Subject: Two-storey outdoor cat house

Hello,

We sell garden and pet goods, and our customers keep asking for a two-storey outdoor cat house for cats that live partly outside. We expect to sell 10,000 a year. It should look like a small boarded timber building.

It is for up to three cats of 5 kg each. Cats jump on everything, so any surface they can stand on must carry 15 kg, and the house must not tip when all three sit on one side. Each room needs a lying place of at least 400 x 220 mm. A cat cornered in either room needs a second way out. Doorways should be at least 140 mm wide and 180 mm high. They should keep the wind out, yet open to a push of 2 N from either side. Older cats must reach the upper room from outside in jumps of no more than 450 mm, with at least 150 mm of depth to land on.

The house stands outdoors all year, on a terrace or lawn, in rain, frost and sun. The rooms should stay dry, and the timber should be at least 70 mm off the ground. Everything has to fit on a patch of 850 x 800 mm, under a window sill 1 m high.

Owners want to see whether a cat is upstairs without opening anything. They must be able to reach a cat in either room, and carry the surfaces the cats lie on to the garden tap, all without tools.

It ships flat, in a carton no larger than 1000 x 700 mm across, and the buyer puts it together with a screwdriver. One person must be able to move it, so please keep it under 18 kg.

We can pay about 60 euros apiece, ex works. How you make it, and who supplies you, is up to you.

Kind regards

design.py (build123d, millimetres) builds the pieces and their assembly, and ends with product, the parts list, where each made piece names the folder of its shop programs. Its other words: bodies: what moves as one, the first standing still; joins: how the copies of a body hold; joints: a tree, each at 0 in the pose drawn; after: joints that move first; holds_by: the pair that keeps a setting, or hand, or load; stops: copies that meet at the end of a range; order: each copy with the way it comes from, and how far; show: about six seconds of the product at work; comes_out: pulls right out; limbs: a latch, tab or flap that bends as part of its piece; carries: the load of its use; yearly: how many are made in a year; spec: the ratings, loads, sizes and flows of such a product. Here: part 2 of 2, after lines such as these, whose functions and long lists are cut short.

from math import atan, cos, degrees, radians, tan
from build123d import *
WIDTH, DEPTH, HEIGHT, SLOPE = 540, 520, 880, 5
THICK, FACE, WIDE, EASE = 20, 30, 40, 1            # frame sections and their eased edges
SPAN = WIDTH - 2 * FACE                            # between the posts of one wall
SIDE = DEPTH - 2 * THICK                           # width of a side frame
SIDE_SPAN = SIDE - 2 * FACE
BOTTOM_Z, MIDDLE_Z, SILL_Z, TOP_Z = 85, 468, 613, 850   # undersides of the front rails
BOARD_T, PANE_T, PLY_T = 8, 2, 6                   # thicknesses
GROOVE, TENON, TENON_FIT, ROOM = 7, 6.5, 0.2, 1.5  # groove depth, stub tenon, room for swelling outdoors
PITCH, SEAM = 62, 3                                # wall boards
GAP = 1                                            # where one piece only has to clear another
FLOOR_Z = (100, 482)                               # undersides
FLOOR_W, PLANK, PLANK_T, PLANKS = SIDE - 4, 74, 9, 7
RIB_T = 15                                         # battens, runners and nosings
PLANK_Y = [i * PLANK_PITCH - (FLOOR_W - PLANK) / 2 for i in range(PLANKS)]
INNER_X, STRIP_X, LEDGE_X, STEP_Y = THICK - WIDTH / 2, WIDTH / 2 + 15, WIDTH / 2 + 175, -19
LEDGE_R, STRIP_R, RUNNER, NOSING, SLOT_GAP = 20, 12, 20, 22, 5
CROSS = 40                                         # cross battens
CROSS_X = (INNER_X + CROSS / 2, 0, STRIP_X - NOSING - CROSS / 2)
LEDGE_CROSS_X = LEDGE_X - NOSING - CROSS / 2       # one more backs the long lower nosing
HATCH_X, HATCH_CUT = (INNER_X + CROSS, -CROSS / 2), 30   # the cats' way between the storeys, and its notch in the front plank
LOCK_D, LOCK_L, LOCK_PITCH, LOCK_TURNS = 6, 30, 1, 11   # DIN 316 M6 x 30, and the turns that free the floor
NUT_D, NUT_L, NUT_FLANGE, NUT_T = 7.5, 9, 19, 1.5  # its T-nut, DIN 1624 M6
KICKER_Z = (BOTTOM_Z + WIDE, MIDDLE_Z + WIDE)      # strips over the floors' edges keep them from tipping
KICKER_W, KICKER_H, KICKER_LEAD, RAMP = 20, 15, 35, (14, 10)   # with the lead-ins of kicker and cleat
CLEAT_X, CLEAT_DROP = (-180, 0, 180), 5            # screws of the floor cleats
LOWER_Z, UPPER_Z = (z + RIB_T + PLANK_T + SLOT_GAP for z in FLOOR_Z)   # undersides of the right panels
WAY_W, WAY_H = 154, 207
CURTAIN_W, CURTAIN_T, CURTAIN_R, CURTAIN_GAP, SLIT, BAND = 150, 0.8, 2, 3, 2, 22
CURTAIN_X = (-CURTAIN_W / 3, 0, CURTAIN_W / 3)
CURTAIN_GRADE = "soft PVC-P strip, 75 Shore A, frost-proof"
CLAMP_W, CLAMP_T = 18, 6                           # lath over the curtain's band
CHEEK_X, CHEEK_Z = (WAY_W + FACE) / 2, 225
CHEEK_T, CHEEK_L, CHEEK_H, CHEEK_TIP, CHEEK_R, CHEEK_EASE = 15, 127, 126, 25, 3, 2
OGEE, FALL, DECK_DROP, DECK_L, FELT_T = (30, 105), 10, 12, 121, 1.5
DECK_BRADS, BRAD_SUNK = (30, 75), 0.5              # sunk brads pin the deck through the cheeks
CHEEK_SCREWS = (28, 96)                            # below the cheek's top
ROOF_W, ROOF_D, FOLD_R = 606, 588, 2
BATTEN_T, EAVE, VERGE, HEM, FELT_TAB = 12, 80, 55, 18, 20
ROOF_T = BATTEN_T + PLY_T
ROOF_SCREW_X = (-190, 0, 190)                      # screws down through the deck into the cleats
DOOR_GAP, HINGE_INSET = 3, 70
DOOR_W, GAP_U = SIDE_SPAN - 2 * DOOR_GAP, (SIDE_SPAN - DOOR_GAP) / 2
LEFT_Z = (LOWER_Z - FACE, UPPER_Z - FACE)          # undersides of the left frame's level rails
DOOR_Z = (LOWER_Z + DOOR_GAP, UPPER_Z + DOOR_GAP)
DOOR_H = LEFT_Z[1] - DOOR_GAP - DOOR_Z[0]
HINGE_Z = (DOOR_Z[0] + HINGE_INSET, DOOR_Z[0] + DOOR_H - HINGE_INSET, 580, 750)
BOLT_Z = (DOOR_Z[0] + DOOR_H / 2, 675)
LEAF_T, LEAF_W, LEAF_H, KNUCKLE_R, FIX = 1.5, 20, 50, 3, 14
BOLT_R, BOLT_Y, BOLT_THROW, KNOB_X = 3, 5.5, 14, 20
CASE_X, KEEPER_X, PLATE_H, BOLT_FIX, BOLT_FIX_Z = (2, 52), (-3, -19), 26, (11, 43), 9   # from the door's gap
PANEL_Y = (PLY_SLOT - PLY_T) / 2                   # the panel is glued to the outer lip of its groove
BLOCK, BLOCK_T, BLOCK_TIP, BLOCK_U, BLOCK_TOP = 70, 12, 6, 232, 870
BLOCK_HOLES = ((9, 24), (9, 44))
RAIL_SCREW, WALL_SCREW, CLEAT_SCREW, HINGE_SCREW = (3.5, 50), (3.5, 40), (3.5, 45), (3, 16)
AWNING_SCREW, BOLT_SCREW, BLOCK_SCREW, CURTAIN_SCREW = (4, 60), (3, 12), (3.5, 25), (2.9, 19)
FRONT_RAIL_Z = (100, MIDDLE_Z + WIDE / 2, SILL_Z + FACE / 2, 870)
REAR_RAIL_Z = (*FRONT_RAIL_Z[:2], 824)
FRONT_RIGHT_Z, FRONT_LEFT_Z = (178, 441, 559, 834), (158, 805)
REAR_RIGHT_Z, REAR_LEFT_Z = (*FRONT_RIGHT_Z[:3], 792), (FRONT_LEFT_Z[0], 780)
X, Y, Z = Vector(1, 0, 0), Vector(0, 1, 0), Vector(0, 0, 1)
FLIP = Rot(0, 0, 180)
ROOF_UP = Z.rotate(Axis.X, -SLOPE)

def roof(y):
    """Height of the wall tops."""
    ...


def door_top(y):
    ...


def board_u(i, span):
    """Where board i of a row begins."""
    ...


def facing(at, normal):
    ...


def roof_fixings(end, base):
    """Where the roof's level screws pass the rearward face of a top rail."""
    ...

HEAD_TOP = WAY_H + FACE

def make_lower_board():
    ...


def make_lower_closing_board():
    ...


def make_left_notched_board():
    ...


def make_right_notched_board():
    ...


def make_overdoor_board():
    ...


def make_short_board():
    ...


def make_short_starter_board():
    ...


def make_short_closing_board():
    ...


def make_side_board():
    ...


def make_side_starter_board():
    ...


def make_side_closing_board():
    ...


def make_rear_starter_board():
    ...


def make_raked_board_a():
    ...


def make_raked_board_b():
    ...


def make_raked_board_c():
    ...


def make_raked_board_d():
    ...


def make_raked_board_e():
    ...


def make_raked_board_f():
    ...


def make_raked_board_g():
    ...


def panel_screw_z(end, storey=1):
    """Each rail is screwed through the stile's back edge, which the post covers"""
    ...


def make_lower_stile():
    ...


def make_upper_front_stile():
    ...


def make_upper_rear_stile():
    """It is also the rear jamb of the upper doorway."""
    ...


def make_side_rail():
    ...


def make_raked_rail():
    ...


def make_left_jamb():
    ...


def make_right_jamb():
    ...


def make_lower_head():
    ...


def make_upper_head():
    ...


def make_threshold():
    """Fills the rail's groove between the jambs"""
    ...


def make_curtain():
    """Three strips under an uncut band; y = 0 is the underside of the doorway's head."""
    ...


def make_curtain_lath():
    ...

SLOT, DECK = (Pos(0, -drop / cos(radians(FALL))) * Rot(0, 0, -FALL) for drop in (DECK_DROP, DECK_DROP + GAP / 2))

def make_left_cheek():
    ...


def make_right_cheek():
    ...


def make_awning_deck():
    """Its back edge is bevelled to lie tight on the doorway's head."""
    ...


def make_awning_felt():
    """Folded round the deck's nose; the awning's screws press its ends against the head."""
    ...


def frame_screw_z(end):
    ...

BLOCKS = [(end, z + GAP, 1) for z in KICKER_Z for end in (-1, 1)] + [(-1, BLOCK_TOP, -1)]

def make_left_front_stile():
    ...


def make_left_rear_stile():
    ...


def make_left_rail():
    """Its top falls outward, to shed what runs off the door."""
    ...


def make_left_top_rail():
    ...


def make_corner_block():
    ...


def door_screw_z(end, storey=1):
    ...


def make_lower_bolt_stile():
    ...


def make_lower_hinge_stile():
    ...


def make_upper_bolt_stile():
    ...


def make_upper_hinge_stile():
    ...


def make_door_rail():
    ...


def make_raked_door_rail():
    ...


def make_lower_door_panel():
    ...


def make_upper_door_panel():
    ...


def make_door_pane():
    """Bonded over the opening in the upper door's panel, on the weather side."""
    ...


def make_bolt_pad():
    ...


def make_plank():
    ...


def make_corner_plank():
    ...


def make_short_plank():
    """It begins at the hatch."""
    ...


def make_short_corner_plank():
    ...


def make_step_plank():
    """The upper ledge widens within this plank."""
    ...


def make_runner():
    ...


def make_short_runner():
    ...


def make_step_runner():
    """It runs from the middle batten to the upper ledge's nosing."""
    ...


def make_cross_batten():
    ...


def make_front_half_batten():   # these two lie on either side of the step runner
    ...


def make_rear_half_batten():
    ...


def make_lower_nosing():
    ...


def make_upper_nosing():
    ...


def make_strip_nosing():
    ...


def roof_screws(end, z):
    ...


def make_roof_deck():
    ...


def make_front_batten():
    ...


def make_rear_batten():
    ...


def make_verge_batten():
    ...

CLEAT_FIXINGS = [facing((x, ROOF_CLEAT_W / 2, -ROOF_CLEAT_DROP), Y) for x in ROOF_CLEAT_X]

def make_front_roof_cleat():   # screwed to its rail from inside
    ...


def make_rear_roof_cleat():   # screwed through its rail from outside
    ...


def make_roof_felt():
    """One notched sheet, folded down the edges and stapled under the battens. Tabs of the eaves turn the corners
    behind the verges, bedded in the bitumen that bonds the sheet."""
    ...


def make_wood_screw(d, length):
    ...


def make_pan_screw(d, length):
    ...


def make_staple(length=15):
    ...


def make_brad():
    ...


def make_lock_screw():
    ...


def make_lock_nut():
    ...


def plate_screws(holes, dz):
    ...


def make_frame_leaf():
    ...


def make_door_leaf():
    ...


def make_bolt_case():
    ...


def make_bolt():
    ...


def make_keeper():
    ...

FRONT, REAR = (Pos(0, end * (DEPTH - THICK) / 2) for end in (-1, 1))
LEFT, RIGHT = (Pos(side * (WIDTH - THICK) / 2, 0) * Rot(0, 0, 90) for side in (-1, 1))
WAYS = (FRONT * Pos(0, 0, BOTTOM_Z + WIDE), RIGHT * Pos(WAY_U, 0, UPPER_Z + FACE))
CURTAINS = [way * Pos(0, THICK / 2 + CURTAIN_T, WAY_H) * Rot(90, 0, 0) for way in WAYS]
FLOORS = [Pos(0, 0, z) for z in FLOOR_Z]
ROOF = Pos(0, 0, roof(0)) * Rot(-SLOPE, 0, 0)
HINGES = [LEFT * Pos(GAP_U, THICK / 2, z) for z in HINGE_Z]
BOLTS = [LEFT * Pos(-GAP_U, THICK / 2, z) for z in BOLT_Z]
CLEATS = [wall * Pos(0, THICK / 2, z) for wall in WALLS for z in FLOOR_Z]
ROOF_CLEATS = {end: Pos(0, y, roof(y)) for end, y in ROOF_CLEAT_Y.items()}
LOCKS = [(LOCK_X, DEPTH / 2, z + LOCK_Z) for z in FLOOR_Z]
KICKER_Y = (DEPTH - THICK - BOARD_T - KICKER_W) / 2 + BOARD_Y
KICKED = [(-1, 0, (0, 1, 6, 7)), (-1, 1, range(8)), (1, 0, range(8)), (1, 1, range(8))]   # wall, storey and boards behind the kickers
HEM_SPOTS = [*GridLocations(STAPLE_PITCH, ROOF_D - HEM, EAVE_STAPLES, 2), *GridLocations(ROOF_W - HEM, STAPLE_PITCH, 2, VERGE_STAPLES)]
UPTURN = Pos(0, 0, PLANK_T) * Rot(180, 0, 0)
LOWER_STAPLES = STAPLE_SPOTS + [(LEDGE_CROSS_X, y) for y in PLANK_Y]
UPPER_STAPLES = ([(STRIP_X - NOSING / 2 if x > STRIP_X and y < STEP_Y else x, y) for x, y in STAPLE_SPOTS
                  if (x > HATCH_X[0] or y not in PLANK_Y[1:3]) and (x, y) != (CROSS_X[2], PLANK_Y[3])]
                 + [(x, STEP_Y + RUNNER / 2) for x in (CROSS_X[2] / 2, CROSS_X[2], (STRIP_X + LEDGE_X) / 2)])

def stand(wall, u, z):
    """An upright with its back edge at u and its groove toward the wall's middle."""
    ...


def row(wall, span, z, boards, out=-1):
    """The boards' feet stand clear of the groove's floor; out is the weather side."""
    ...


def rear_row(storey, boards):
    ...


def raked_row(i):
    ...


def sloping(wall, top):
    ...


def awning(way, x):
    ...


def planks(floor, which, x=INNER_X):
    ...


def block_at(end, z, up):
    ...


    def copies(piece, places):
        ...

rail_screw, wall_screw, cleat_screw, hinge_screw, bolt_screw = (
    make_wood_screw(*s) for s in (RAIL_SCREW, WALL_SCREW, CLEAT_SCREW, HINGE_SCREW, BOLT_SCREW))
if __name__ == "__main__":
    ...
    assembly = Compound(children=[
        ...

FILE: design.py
        *copies(make_lower_board(), row(FRONT, SPAN, BOTTOM_Z + WIDE, (1, 6)) + rear_row(0, range(1, 7))),  # Lower board
        *copies(make_lower_closing_board(), row(FRONT, SPAN, BOTTOM_Z + WIDE, [7]) + rear_row(0, [7])),  # Lower closing board
        *copies(make_left_notched_board(), row(FRONT, SPAN, BOTTOM_Z + WIDE, [2])),  # Left notched board

        *copies(make_right_notched_board(), row(FRONT, SPAN, BOTTOM_Z + WIDE, [5])),  # Right notched board
        *copies(make_overdoor_board(), row(WAYS[0], SPAN, HEAD_TOP, (3, 4))),  # Overdoor board
        *copies(make_short_starter_board(), row(FRONT, SPAN, MIDDLE_Z + WIDE, [0])),  # Short starter board
        *copies(make_short_board(), row(FRONT, SPAN, MIDDLE_Z + WIDE, range(1, 7))),  # Short board
        *copies(make_short_closing_board(), row(FRONT, SPAN, MIDDLE_Z + WIDE, [7])),  # Short closing board
        *copies(make_rear_starter_board(), rear_row(1, [0])),  # Rear starter board
        *copies(make_side_starter_board(), row(RIGHT, SIDE_SPAN, LOWER_Z + FACE, [0])),  # Side starter board
        *copies(make_side_board(), rear_row(1, range(1, 7)) + row(RIGHT, SIDE_SPAN, LOWER_Z + FACE, range(1, 6))),  # Side board
        *copies(make_side_closing_board(), rear_row(1, [7]) + row(RIGHT, SIDE_SPAN, LOWER_Z + FACE, [6])),  # Side closing board
        raked_row(0) * make_raked_board_a(),  # Raked board A-1
        raked_row(1) * make_raked_board_b(),  # Raked board B-1
        raked_row(2) * make_raked_board_c(),  # Raked board C-1
        raked_row(3) * make_raked_board_d(),  # Raked board D-1
        raked_row(4) * make_raked_board_e(),  # Raked board E-1
        raked_row(5) * make_raked_board_f(),  # Raked board F-1
        raked_row(6) * make_raked_board_g(),  # Raked board G-1
        *copies(make_lower_stile(), [stand(RIGHT, end * SIDE / 2, LOWER_Z) for end in (-1, 1)]),  # Lower stile
        stand(RIGHT, -SIDE / 2, UPPER_Z) * make_upper_front_stile(),  # Upper front stile-1
        stand(RIGHT, SIDE / 2, UPPER_Z) * make_upper_rear_stile(),  # Upper rear stile-1
        *copies(make_side_rail(), [RIGHT * Pos(0, 0, LOWER_Z), RIGHT * Pos(0, 0, FLOOR_Z[1]) * Rot(180, 0, 0), RIGHT * Pos(0, 0, UPPER_Z)]),  # Side rail
        sloping(RIGHT, roof(0)) * make_raked_rail(),  # Raked rail-1
        *copies(make_left_jamb(), [way * Pos(-WAY_W / 2, 0) * FLIP for way in WAYS]),  # Left jamb
        WAYS[0] * Pos(WAY_W / 2, 0) * make_right_jamb(),  # Right jamb-1
        WAYS[0] * Pos(0, 0, WAY_H) * make_lower_head(),  # Lower head-1
        WAYS[1] * Pos(0, 0, WAY_H) * make_upper_head(),  # Upper head-1
        *copies(make_threshold(), [way * Pos(0, 0, -GROOVE) for way in WAYS]),  # Threshold
        *copies(make_curtain(), CURTAINS),  # Curtain
        *copies(make_curtain_lath(), [c * Pos(0, BAND / 2, -CLAMP_T) for c in CURTAINS]),  # Curtain lath
        *copies(make_left_cheek(), [awning(way, -CHEEK_X) for way in WAYS]),  # Left cheek
        *copies(make_right_cheek(), [awning(way, CHEEK_X) for way in WAYS]),  # Right cheek
        *copies(make_awning_deck(), [awning(way, 0) * DECK for way in WAYS]),  # Awning deck
        *copies(make_awning_felt(), [awning(way, 0) * DECK for way in WAYS]),  # Awning felt
        stand(LEFT, -SIDE / 2, LEFT_Z[0]) * make_left_front_stile(),  # Left front stile-1
        stand(LEFT, SIDE / 2, LEFT_Z[0]) * make_left_rear_stile(),  # Left rear stile-1
        *copies(make_left_rail(), [LEFT * Pos(0, 0, z) for z in LEFT_Z]),  # Left rail
        sloping(LEFT, roof(0)) * make_left_top_rail(),  # Left top rail-1
        *copies(make_corner_block(), [block_at(*b) for b in BLOCKS]),  # Corner block
        stand(LEFT, -DOOR_W / 2, DOOR_Z[0]) * make_lower_bolt_stile(),  # Lower bolt stile-1
        stand(LEFT, DOOR_W / 2, DOOR_Z[0]) * make_lower_hinge_stile(),  # Lower hinge stile-1
        stand(LEFT, -DOOR_W / 2, DOOR_Z[1]) * make_upper_bolt_stile(),  # Upper bolt stile-1
        stand(LEFT, DOOR_W / 2, DOOR_Z[1]) * make_upper_hinge_stile(),  # Upper hinge stile-1
        *copies(make_door_rail(), [LEFT * Pos(0, 0, DOOR_Z[0]), LEFT * Pos(0, 0, DOOR_Z[0] + DOOR_H) * Rot(180, 0, 0), LEFT * Pos(0, 0, DOOR_Z[1])]),  # Door rail
        sloping(LEFT, door_top(0)) * make_raked_door_rail(),  # Raked door rail-1
        LEFT * Pos(0, PANEL_Y, DOOR_Z[0] + FACE - GROOVE) * make_lower_door_panel(),  # Lower door panel-1
        LEFT * Pos(0, PANEL_Y, DOOR_Z[1] + FACE - GROOVE) * make_upper_door_panel(),  # Upper door panel-1
        LEFT * Pos(0, PANEL_Y + PLY_T / 2, DOOR_Z[1] + FACE + GAP) * make_door_pane(),  # Door pane-1
        *copies(make_bolt_pad(), [b * Pos(FACE + DOOR_GAP / 2, 0) for b in BOLTS]),  # Bolt pad
        *copies(make_plank(), planks(FLOORS[0], range(1, 6)) + planks(FLOORS[1], (4, 5))),  # Plank
        *copies(make_corner_plank(), planks(FLOORS[0], [0]) + [planks(f, [6])[0] * UPTURN for f in FLOORS]),  # Corner plank
        *copies(make_short_corner_plank(), planks(FLOORS[1], [0])),  # Short corner plank
        *copies(make_short_plank(), planks(FLOORS[1], (1, 2), HATCH_X[1])),  # Short plank
        *copies(make_step_plank(), planks(FLOORS[1], [3])),  # Step plank
        *copies(make_runner(), [FLOORS[i] * Pos(INNER_X, s * (FLOOR_W - RUNNER) / 2) for i, s in ((0, -1), (0, 1), (1, 1))]),  # Runner
        FLOORS[1] * Pos(INNER_X, (RUNNER - FLOOR_W) / 2) * make_short_runner(),  # Short runner-1
        FLOORS[1] * Pos(CROSS / 2, STEP_Y + RUNNER / 2) * make_step_runner(),  # Step runner-1

        *copies(make_cross_batten(), [f * Pos(x, RUNNER - FLOOR_W / 2) * Rot(0, 0, 90) for f, xs in zip(FLOORS, ((*CROSS_X, LEDGE_CROSS_X), CROSS_X[:2])) for x in xs]),  # Cross batten
        FLOORS[1] * Pos(CROSS_X[2], RUNNER - FLOOR_W / 2) * Rot(0, 0, 90) * make_front_half_batten(),  # Front half batten-1
        FLOORS[1] * Pos(CROSS_X[2], STEP_Y + RUNNER) * Rot(0, 0, 90) * make_rear_half_batten(),  # Rear half batten-1
        FLOORS[0] * Pos(LEDGE_X - NOSING, 0) * make_lower_nosing(),  # Lower nosing-1
        FLOORS[1] * Pos(LEDGE_X - NOSING, (STEP_Y + FLOOR_W / 2) / 2) * make_upper_nosing(),  # Upper nosing-1
        FLOORS[1] * Pos(STRIP_X - NOSING, (STEP_Y - FLOOR_W / 2) / 2) * make_strip_nosing(),  # Strip nosing-1
        ROOF * Pos(0, 0, BATTEN_T) * make_roof_deck(),  # Roof deck-1
        ROOF * make_front_batten(),  # Front batten-1
        ROOF * make_rear_batten(),  # Rear batten-1
        *copies(make_verge_batten(), [ROOF * Pos(side * (ROOF_W - VERGE) / 2, 0) for side in (-1, 1)]),  # Verge batten
        ROOF_CLEATS[-1] * make_front_roof_cleat(),  # Front roof cleat-1
        ROOF_CLEATS[1] * make_rear_roof_cleat(),  # Rear roof cleat-1
        ROOF * make_roof_felt(),  # Roof felt-1
        *copies(make_frame_leaf(), HINGES),  # Frame leaf
        *copies(make_door_leaf(), HINGES),  # Door leaf
        *copies(make_bolt_case(), BOLTS),  # Bolt case
        *copies(make_bolt(), BOLTS),  # Bolt
        *copies(make_keeper(), BOLTS),  # Keeper
        *copies(make_lock_nut(), [facing(Vector(at) - Y * THICK, -Y) for at in LOCKS]),  # Lock nut
        *copies(make_lock_screw(), [facing(at, Y) for at in LOCKS]),  # Lock screw
        *copies(rail_screw, [w * facing((s * WIDTH / 2, 0, z), X * s) for w, zs in ((FRONT, FRONT_RAIL_Z), (REAR, REAR_RAIL_Z)) for s in (-1, 1) for z in zs]),  # Rail screw
        *copies(rail_screw, [LEFT * facing((end * SIDE / 2, 0, z), X * end) for end in (-1, 1) for z in frame_screw_z(end)]),  # Rail screw
        *copies(wall_screw, [w * facing((-DEPTH / 2, 0, z), -X) for w, zs in ((LEFT, FRONT_LEFT_Z), (RIGHT, FRONT_RIGHT_Z)) for z in zs]),  # Wall screw
        *copies(wall_screw, [w * facing((DEPTH / 2, 0, z), X) for w, zs in ((LEFT, REAR_LEFT_Z), (RIGHT, REAR_RIGHT_Z)) for z in zs]),  # Wall screw
        *copies(rail_screw, [LEFT * facing((end * DOOR_W / 2, 0, z), X * end) for i in (0, 1) for end in (-1, 1) for z in door_screw_z(end, i)]),  # Door screw
        *copies(rail_screw, [RIGHT * facing((end * SIDE / 2, 0, z), X * end) for i in (0, 1) for end in (-1, 1) for z in panel_screw_z(end, i)]),  # Panel screw
        *copies(wall_screw, [ROOF_CLEATS[-1] * at for at in CLEAT_FIXINGS] + [REAR * at for at in roof_fixings(1, 0)]),  # Roof cleat screw
        *copies(wall_screw, [ROOF * at for end in (-1, 1) for at in roof_screws(end, ROOF_T)]),  # Roof screw
        *copies(cleat_screw, [c * facing((x, FACE, -CLEAT_DROP), Y) for c in CLEATS for x in CLEAT_X]),  # Cleat screw
        *copies(make_wood_screw(*AWNING_SCREW), [way * facing((s * CHEEK_X, THICK / 2, CHEEK_Z - d), Y) for way in WAYS for s in (-1, 1) for d in CHEEK_SCREWS]),  # Awning screw
        *copies(hinge_screw, [h * at for x in (-FIX, FIX) for h in HINGES for at in plate_screws([x], FIX)]),  # Hinge screw
        *copies(bolt_screw, [b * at for b in BOLTS for at in plate_screws(BOLT_FIX, BOLT_FIX_Z)]),  # Bolt screw
        *copies(bolt_screw, [b * at for b in BOLTS for at in plate_screws([-BOLT_FIX[0]], BOLT_FIX_Z)]),  # Keeper screw

        *copies(make_pan_screw(*BLOCK_SCREW), [LEFT * facing((end * (BLOCK_U - a), -THICK / 2 - BLOCK_T, z + up * b), -Y) for end, z, up in BLOCKS for a, b in BLOCK_HOLES]),  # Block screw
        *copies(make_pan_screw(*CURTAIN_SCREW), [c * facing((x, BAND / 2, -CLAMP_T), -Z) for c in CURTAINS for x in CURTAIN_X]),  # Curtain screw
        *copies(make_staple(22), [f * facing((x, y, 0), -Z) for f, spots in zip(FLOORS, (LOWER_STAPLES, UPPER_STAPLES)) for x, y in spots]),  # Staple
        *copies(make_staple(), [ROOF * at * facing((0, 0, -FELT_T), -Z) for at in HEM_SPOTS]),  # Felt staple
        *copies(make_brad(), [awning(way, s * CHEEK_X) * DECK * facing((x, 0, s * (BRAD_SUNK - CHEEK_T / 2)), Z * -s) for way in WAYS for s in (-1, 1) for x in DECK_BRADS]),  # Awning brad
        *copies(make_brad(), [facing((board_u(k, SPAN) + PITCH / 2, end * (KICKER_Y - KICKER_W / 2), KICKER_Z[i] + KICKER_H / 2), Y * -end) for end, i, ks in KICKED for k in ks]),  # Kicker brad
    ])


# ---- The product

def ids(name, *numbers):
    """Names of copies: ids("Plank", 2, 4) are the second to the fourth."""
    first, last = (numbers or (1,))[0], (numbers or (1,))[-1]
    return [f"{name}-{n}" for n in range(first, last + 1)]


def one(*names):
    return [f"{name}-1" for name in names]


def together(names, way, travel=80):
    return [{"put": names, "from": list(way), "travel": travel}]


def in_turn(names, way, travel=SPAN + WIDE):
    return [{"put": [name], "from": list(way), "travel": travel} for name in names]


def group(name, first, *steps):
    return {"group": name, "steps": [{"put": first}] + sum(steps, [])}


def glued(these, those):
    return [[a, b, "glue"] for a in these for b in those]


def made(material, finish, names, **more):
    return {n: {"folder": n.lower().replace(" ", "_"), "material": material, "finish": finish, **more} for n in names.split(", ")}


def bought(name, names, **more):
    return {n: {"bought": name, "finish": "zinc steel", **more} for n in names.split(", ")}


def screw(kind, size):
    return f"{kind} {size[0]}x{size[1]}"


def awning_group(n, along):
    return group(f"awning {n}", ids("Awning deck", n), together(ids("Awning felt", n), along.cross(Z).rotate(Axis((0, 0, 0), along), FALL), 140),
                 together(ids("Left cheek", n), -along), together(ids("Right cheek", n), along),
                 together(ids("Awning brad", 4 * n - 3, 4 * n - 2), -along), together(ids("Awning brad", 4 * n - 1, 4 * n), along))


def way_fittings(n, out):
    return (together([f"@awning {n}"], out) + together(ids("Awning screw", 4 * n - 3, 4 * n), -out)
            + in_turn(ids("Curtain", n) + ids("Curtain lath", n), -out, 80) + together(ids("Curtain screw", 3 * n - 2, 3 * n), -out))


def door_fixings(n):
    return ids("Hinge screw", 4 * n - 3, 4 * n) + ids("Bolt screw", 4 * n - 3, 4 * n)


def hang_door(n, name):
    return (together([f"@{name}"], -X) + [s for k in (2 * n - 1, 2 * n) for s in together(ids("Frame leaf", k) + ids("Door leaf", k), -X)]
            + together(ids("Bolt case", n) + ids("Bolt", n), -X) + together(door_fixings(n), -X))


GREY, MAUVE, GRIT = "#bcbcbc paint", "#968d98 paint", "#5a5a5a felt"
FRONT_RAILS = one("Bottom rail", "Middle rail", "Sill rail", "Front top rail")
REAR_RAILS = one("Rear bottom rail", "Rear middle rail", "Rear top rail")
LEFT_RAILS = ids("Left rail", 1, 2) + one("Left top rail")
UPPER_RAILS = ["Side rail-3", "Raked rail-1"]
DOOR_STILES = (one("Lower hinge stile", "Lower bolt stile"), one("Upper hinge stile", "Upper bolt stile"))
DOOR_RAILS = (ids("Door rail", 1, 2), ["Door rail-3", "Raked door rail-1"])
DOOR_PANELS = one("Lower door panel", "Upper door panel")
DOORS = [DOOR_STILES[i] + DOOR_RAILS[i] + [DOOR_PANELS[i]] + ids("Door leaf", 2 * i + 1, 2 * i + 2) + ids("Bolt case", i + 1)
         + ids("Bolt pad", i + 1) + one("Door pane")[:i] + ids("Door screw", 4 * i + 1, 4 * i + 4) + door_fixings(i + 1) for i in (0, 1)]
LOWER_PLANKS = ["Corner plank-1", *ids("Plank", 1, 5), "Corner plank-2"]
UPPER_PLANKS = ["Short corner plank-1", *ids("Short plank", 1, 2), "Step plank-1", *ids("Plank", 6, 7), "Corner plank-3"]
LOWER_BATTENS = ids("Cross batten", 1, 4) + ids("Runner", 1, 2) + one("Lower nosing")
UPPER_BATTENS = ids("Cross batten", 5, 6) + one("Front half batten", "Rear half batten") + ["Runner-3"] + one("Short runner", "Step runner", "Strip nosing", "Upper nosing")
STAPLES = (ids("Staple", 1, len(LOWER_STAPLES)), ids("Staple", len(LOWER_STAPLES) + 1, len(LOWER_STAPLES + UPPER_STAPLES)))
BOARDS_ON = {   # the boards that stand in each rail's groove, from the first to the last
    "Bottom rail-1": one("Lower starter board", "Lower board", "Left notched board", "Right notched board") + ["Lower board-2", "Lower closing board-1"],
    "Lower head-1": ids("Overdoor board", 1, 2),
    "Middle rail-1": ["Short starter board-1", *ids("Short board", 1, 6), "Short closing board-1"],
    "Rear bottom rail-1": ["Lower starter board-2", *ids("Lower board", 3, 8), "Lower closing board-2"],
    "Rear middle rail-1": ["Rear starter board-1", *ids("Side board", 1, 6), "Side closing board-1"],
    "Side rail-1": ["Side starter board-1", *ids("Side board", 7, 11), "Side closing board-2"],
    "Upper head-1": [f"Raked board {k}-1" for k in "ABC"], "Side rail-3": [f"Raked board {k}-1" for k in "DEFG"]}
KICKERS_ON = [("Short kicker-1", "Bottom rail-1", slice(0, 2)), ("Short kicker-2", "Bottom rail-1", slice(4, 6)),
              *[(strip, under, slice(0, 8)) for strip, under in zip(ids("Kicker", 1, 3), FRONT_RAILS[1:2] + REAR_RAILS[:2])]]
ROOF_BATTENS = one("Front batten", "Rear batten") + ids("Verge batten", 1, 2)
STOREYS = ("lower", "upper")
DOOR_SWING = 180 + 2 * degrees(atan(KNUCKLE_R / (DEPTH / 2 - EASE - GAP_U)))   # until the door meets the rear post
STRIPS = [(f"{storey} strip {k + 1}", i, x) for i, storey in enumerate(STOREYS) for k, x in enumerate(CURTAIN_X)]


def strips(storey, angle):
    return {name: angle * (1 if x == 0 else 0.6) for name, i, x in STRIPS if i == storey}


def both(joint, value):
    return {f"{s} {joint}": value for s in STOREYS}


def lock_thread(male, length):
    return [{"male": male, "d": LOCK_D, "pitch": LOCK_PITCH, "from": [0, 0, 0], "to": [0, 0, -length]}]


product = {
    "name": "Two-storey outdoor cat house",
    "yearly": 10000,
    "pieces": {
        **made("spruce", GREY, "Front left post, Front right post, Rear left post, Rear right post, Bottom rail, Middle rail, Sill rail, "
               "Front top rail, Rear bottom rail, Rear middle rail, Rear top rail, Floor cleat, Kicker, Short kicker, "
               "Lower stile, Upper front stile, Upper rear stile, Side rail, Raked rail, "
               "Left jamb, Right jamb, Lower head, Upper head, Threshold, Left cheek, Right cheek, Left front stile, Left rear stile, "
               "Left rail, Left top rail, Lower bolt stile, Lower hinge stile, Upper bolt stile, Upper hinge stile, Door rail, "
               "Raked door rail, Bolt pad, Vent hood, Curtain lath, Front batten, Rear batten, Verge batten, Front roof cleat, Rear roof cleat"),
        **made("spruce", MAUVE, "Lower starter board, Lower board, Left notched board, Right notched board, Overdoor board, "
               "Lower closing board, Short closing board, Side closing board, "
               "Short starter board, Short board, Rear starter board, Side starter board, Side board, Raked board A, Raked board B, Raked board C, "
               "Raked board D, Raked board E, Raked board F, Raked board G, Plank, Corner plank, Short corner plank, Short plank, "
               "Step plank, Runner, Short runner, Step runner, Cross batten, Front half batten, Rear half batten, Lower nosing, Upper nosing, Strip nosing"),
        **made("plywood", GREY, "Corner block, Roof deck, Awning deck"),   # all plywood is of exterior grade
        **made("plywood", MAUVE, "Lower door panel, Upper door panel"),
        **made("acrylic", "clear", "Window, Door pane"),
        **made("PVC", "clear", "Curtain", flexible=True, grade=CURTAIN_GRADE),
        **made("felt", GRIT, "Awning felt, Roof felt"),
        **made("rubber EPDM", "black rubber", "Foot cap"),
        **bought("butt hinge 50 x 40, zinc plated", "Frame leaf, Door leaf", material="steel DC01"),
        **bought("barrel bolt 50 x 26, 6 mm shoot, zinc plated", "Bolt case, Bolt", material="steel DC01"),
        **bought("keeper of barrel bolt 50 x 26, zinc plated", "Keeper", material="steel DC01"),
        **bought("narrow crown staple 6 x 22, galvanised", "Staple", material="mild steel S235"),
        **bought("narrow crown staple 6 x 15, galvanised", "Felt staple", material="mild steel S235"),
        **bought("brad nail 1.2 x 25, galvanised", "Awning brad, Kicker brad", material="mild steel S235"),
        **bought(f"wing screw DIN 316 M{LOCK_D}x{LOCK_L}, zinc plated", "Lock screw", material="mild steel S235", threads=lock_thread(True, LOCK_L)),
        **bought(f"four-prong T-nut DIN 1624 M{LOCK_D}x{NUT_L}, zinc plated", "Lock nut", material="steel DC01", threads=lock_thread(False, NUT_L)),
        **bought(screw("WOOD", RAIL_SCREW), "Rail screw, Door screw, Panel screw"),
        **bought(screw("WOOD", WALL_SCREW), "Wall screw, Roof cleat screw, Roof screw"),
        **bought(screw("WOOD", CLEAT_SCREW), "Cleat screw"),
        **bought(screw("WOOD", AWNING_SCREW), "Awning screw"),
        **bought(screw("WOOD", HINGE_SCREW), "Hinge screw"),
        **bought(screw("WOOD", BOLT_SCREW), "Bolt screw, Keeper screw"),
        **bought(screw("TAPPING", BLOCK_SCREW), "Block screw"),
        **bought(screw("TAPPING", CURTAIN_SCREW), "Curtain screw"),
    },
    "bodies": {"house": one("Front left post"), "lower door": DOORS[0], "upper door": DOORS[1],
               "lower bolt": ["Bolt-1"], "upper bolt": ["Bolt-2"], "lower lock": ["Lock screw-1"], "upper lock": ["Lock screw-2"],
               "lower floor": LOWER_PLANKS + LOWER_BATTENS + STAPLES[0], "upper floor": UPPER_PLANKS + UPPER_BATTENS + STAPLES[1]},
    "joins": [
        *glued(FRONT_RAILS, one("Front left post", "Front right post")), *glued(REAR_RAILS, one("Rear left post", "Rear right post")),
        *glued(ids("Side rail", 1, 2), ids("Lower stile", 1, 2)), *glued(UPPER_RAILS, one("Upper front stile", "Upper rear stile")),
        *glued(LEFT_RAILS, one("Left front stile", "Left rear stile")),
        *[j for i in (0, 1) for j in glued(DOOR_RAILS[i], DOOR_STILES[i])
          + glued([DOOR_PANELS[i]], DOOR_RAILS[i] + DOOR_STILES[i] + ids("Bolt pad", i + 1))],
        # Once a row is spaced, a spot of glue fixes each board's foot to the groove's outer lip; its edges and top float
        *[j for under, boards in BOARDS_ON.items() for j in glued(boards, [under])],
        *glued(one("Side starter board"), one("Lower stile")), *glued(ids("Side closing board", 2), ids("Lower stile", 2)),
        *glued(one("Raked board A"), one("Upper rear stile")), *glued(one("Raked board G"), one("Upper front stile")),
        *[j for strip, under, behind in KICKERS_ON for j in glued([strip], [under] + BOARDS_ON[under][behind])],
        *glued(one("Left jamb", "Right jamb"), one("Lower head", "Bottom rail")), *glued(one("Threshold"), one("Bottom rail")),
        *glued(["Left jamb-2", "Upper rear stile-1"], one("Upper head")), *glued(["Left jamb-2", "Threshold-2"], ["Side rail-3"]),
        *[j for n in (1, 2) for j in glued(ids("Awning felt", n), ids("Awning deck", n) + ids("Left cheek", n) + ids("Right cheek", n))],
        # The five inner planks of a floor are fixed along their middles only: at each batten and nosing, the staple and a spot
        # of waterproof glue 20 wide. Their edges float, so that the floor stays flat; the two edge planks are glued all over
        *glued(LOWER_PLANKS, LOWER_BATTENS[:4] + one("Lower nosing")), *glued(UPPER_PLANKS, UPPER_BATTENS[1:2]),
        *glued(UPPER_PLANKS[:3], one("Front half batten")), *glued(UPPER_PLANKS[3:], one("Rear half batten")),
        *glued(UPPER_PLANKS[:1] + UPPER_PLANKS[3:], UPPER_BATTENS[:1]),
        *glued(UPPER_PLANKS[:3], one("Strip nosing")), *glued(UPPER_PLANKS[3:], one("Upper nosing")),
        *[[f"Runner-{n}", f"Corner plank-{n}", "glue"] for n in (1, 2, 3)],
        ["Short runner-1", "Short corner plank-1", "glue"], ["Step runner-1", "Step plank-1", "glue"],
        *glued(ROOF_BATTENS + one("Roof felt"), one("Roof deck")),
        ["Door pane-1", "Upper door panel-1", "glue"], ["Vent hood-1", "Window-1", "glue"], ["Window-1", "Sill rail-1", "glue"],   # in elastic sealant
        ["Front roof cleat-1", "Front batten-1", "glue"], ["Rear roof cleat-1", "Rear batten-1", "glue"],
        *[[nut, under, "press"] for nut, under in zip(ids("Lock nut", 1, 2), REAR_RAILS)],
        *[[cap, leg, "press"] for cap, leg in zip(ids("Foot cap", 1, 4), one("Front left post", "Front right post", "Rear left post", "Rear right post"))],
    ],
    "joints": [j for i, s in enumerate(STOREYS) for j in (
        {"name": f"{s} door", "type": "hinge", "on": "house", "moves": f"{s} door", "at": [-WIDTH / 2 - KNUCKLE_R, GAP_U, HINGE_Z[2 * i]],
         "axis": [0, 0, -1], "range": [0, DOOR_SWING], "after": {f"{s} bolt": BOLT_THROW}, "holds_by": [f"Bolt-{i + 1}", f"Keeper-{i + 1}"]},
        {"name": f"{s} bolt", "type": "slide", "on": f"{s} door", "moves": f"{s} bolt", "at": [-WIDTH / 2 - BOLT_Y, -GAP_U, BOLT_Z[i]],
         "axis": [0, 1, 0], "range": [0, BOLT_THROW]},
        {"name": f"{s} floor", "type": "slide", "on": "house", "moves": f"{s} floor", "at": [0, 0, FLOOR_Z[i]],
         "axis": [1, 0, 0], "range": [0, WIDTH], "comes_out": True,
         "after": {f"{s} lock": 360 * LOCK_TURNS}, "holds_by": [f"Lock screw-{i + 1}", f"Runner-{i + 2}"]},
        {"name": f"{s} lock", "type": "screw", "on": "house", "moves": f"{s} lock", "at": list(LOCKS[i]), "axis": [0, 1, 0],
         "pitch": LOCK_PITCH, "range": [0, 360 * (LOCK_L - THICK + NUT_L) / LOCK_PITCH], "comes_out": True})],
    "stops": [t for i, s in enumerate(STOREYS) for t in (
        {"joint": f"{s} door", "at": 0, "between": [DOOR_STILES[i][1], f"Corner block-{2 * i + 1}"]},
        {"joint": f"{s} door", "at": DOOR_SWING, "between": [DOOR_RAILS[i][0], "Rear left post-1"]},
        {"joint": f"{s} bolt", "at": 0, "between": [f"Bolt-{i + 1}", f"Bolt case-{i + 1}"]},
        {"joint": f"{s} bolt", "at": BOLT_THROW, "between": [f"Bolt-{i + 1}", f"Bolt case-{i + 1}"]},
        {"joint": f"{s} floor", "at": 0, "between": [f"Cross batten-{4 * i + 1}", f"Left rail-{i + 1}"]},
        {"joint": f"{s} lock", "at": 0, "between": [f"Lock screw-{i + 1}", REAR_RAILS[i]]})],
    "limbs": [{"name": name, "of": f"Curtain-{i + 1}", "box": [[x - CURTAIN_W / 6, -WAY_H, -1], [x + CURTAIN_W / 6, -SLIT, CURTAIN_T + 1]],
               "at": list((CURTAINS[i] * Pos(x, -SLIT, CURTAIN_T / 2)).position), "axis": list((X, Y)[i]), "range": [-80, 80]} for name, i, x in STRIPS],
    "order": [
        awning_group(1, X), awning_group(2, Y),
        group("front wall", one("Front left post"), together(FRONT_RAILS, X),
              in_turn(one("Lower starter board", "Lower board", "Left notched board", "Left jamb", "Threshold", "Lower head")
                      + ids("Overdoor board", 1, 2) + one("Right jamb", "Right notched board") + BOARDS_ON["Bottom rail-1"][4:]
                      + BOARDS_ON["Middle rail-1"] + one("Window", "Front right post"), X),
              together(ids("Rail screw", 1, 4), -X), together(ids("Rail screw", 5, 8), X), together(ids("Foot cap", 1, 2), -Z),
              together(ids("Floor cleat", 1, 2) + ids("Short kicker", 1, 2) + one("Kicker"), Y),
              together(ids("Cleat screw", 1, 6) + ids("Kicker brad", 1, 12), Y), together(one("Vent hood"), -Y), way_fittings(1, -Y)),

        group("rear wall", one("Rear left post"), together(REAR_RAILS, X),
              in_turn(BOARDS_ON["Rear bottom rail-1"] + BOARDS_ON["Rear middle rail-1"] + one("Rear right post"), X),
              together(ids("Rail screw", 9, 11), -X), together(ids("Rail screw", 12, 14), X), together(ids("Foot cap", 3, 4), -Z),
              together(ids("Lock nut", 1, 2), -Y), together(ids("Floor cleat", 3, 4) + ids("Kicker", 2, 3), -Y),
              together(ids("Cleat screw", 7, 12) + ids("Kicker brad", 13, 28), -Y)),
        group("lower panel", one("Lower stile"), together(ids("Side rail", 1, 2), Y), in_turn(BOARDS_ON["Side rail-1"] + ids("Lower stile", 2), Y),
              together(ids("Panel screw", 1, 2), -Y), together(ids("Panel screw", 3, 4), Y)),
        group("upper panel", one("Upper rear stile"), together(UPPER_RAILS, -Y),
              in_turn(["Threshold-2", "Upper head-1", *BOARDS_ON["Upper head-1"], "Left jamb-2", *BOARDS_ON["Side rail-3"], "Upper front stile-1"], -Y),
              together(ids("Panel screw", 5, 6), -Y), together(ids("Panel screw", 7, 8), Y), way_fittings(2, X)),
        group("left frame", one("Left front stile"), together(LEFT_RAILS, Y), together(one("Left rear stile"), Y),
              together(ids("Rail screw", 15, 17), -Y), together(ids("Rail screw", 18, 20), Y),
              together(ids("Corner block", 1, 5), X), together(ids("Block screw", 1, 10), X)),
        *[group(f"{s} door", DOOR_STILES[i][:1], together(DOOR_RAILS[i], -Y), in_turn([DOOR_PANELS[i], DOOR_STILES[i][1]], -Y),
                together(ids("Door screw", 4 * i + 1, 4 * i + 2), -Y), together(ids("Door screw", 4 * i + 3, 4 * i + 4), Y),
                together(ids("Bolt pad", i + 1) + one("Door pane")[:i], -X))
          for i, s in enumerate(STOREYS)],
        *[group(f"{s} floor", battens[:1], in_turn(boards, Z, 40), in_turn(battens[1:], -Z, 40), together(staples, -Z))
          for s, boards, battens, staples in zip(STOREYS, (LOWER_PLANKS, UPPER_PLANKS), (LOWER_BATTENS, UPPER_BATTENS), STAPLES)],
        group("roof", one("Roof deck"), in_turn(ROOF_BATTENS + one("Front roof cleat", "Rear roof cleat"), -ROOF_UP, 40),
              together(ids("Roof screw", 1, 2 * len(ROOF_SCREW_X)), ROOF_UP), together(one("Roof felt"), ROOF_UP),
              together(ids("Felt staple", 1, len(HEM_SPOTS)), -ROOF_UP)),
        {"put": ["@front wall"]}, *in_turn(["@left frame", "@lower panel", "@upper panel"], Y, 200), *together(ids("Wall screw", 1, 6), -Y),
        *together(["@rear wall"], Y), *together(ids("Wall screw", 7, 12), Y), *together(["@roof"], Z),
        {"put": ids("Roof cleat screw", 1, 2), "path": [[0, 80, 0], [0, 0, -120], [-WIDTH, 0, 0]]}, *together(ids("Roof cleat screw", 3, 4), Y),
        *in_turn(["@lower floor", "@upper floor"], X, WIDTH + 200), *together(ids("Lock screw", 1, 2), Y),
        *hang_door(1, "lower door"), *hang_door(2, "upper door"),
        *together(ids("Keeper", 1, 2), -Y), *together(ids("Hinge screw", 9, 16) + ids("Keeper screw", 1, 4), -X),
    ],
    "show": [{"move": {**strips(0, -70), **strips(1, -70)}, "seconds": 0.9}, {"move": {**strips(0, 55), **strips(1, 55)}, "seconds": 0.9},
             {"move": {**strips(0, 0), **strips(1, 0), **both("bolt", BOLT_THROW)}, "seconds": 0.6},
             {"move": {**both("door", 100), **both("lock", 360 * LOCK_TURNS)}, "seconds": 1},
             {"move": {"lower floor": 280, "upper floor": 360}, "seconds": 1}, {"move": both("floor", 0), "seconds": 0.9},
             {"move": {**both("door", 0), **both("lock", 0)}, "seconds": 0.8}, {"move": both("bolt", 0), "seconds": 0.3}],
    "carries": [{"on": on, "newtons": 150} for on in (LOWER_PLANKS, UPPER_PLANKS, one("Roof deck"), ids("Awning deck", 1), ids("Awning deck", 2))],
    "spec": {"size": [None, None, 900], "grams": 16000,
             "loads": [{"on": "Plank-3", "newtons": 150, "way": [0, 0, -1], "at": [LEDGE_X - NOSING / 2, PLANK_Y[3], FLOOR_Z[0] + RIB_T + PLANK_T]},
                       {"on": "Plank-7", "newtons": 150, "way": [0, 0, -1], "at": [LEDGE_X - NOSING / 2, PLANK_Y[5], FLOOR_Z[1] + RIB_T + PLANK_T]}]},
}
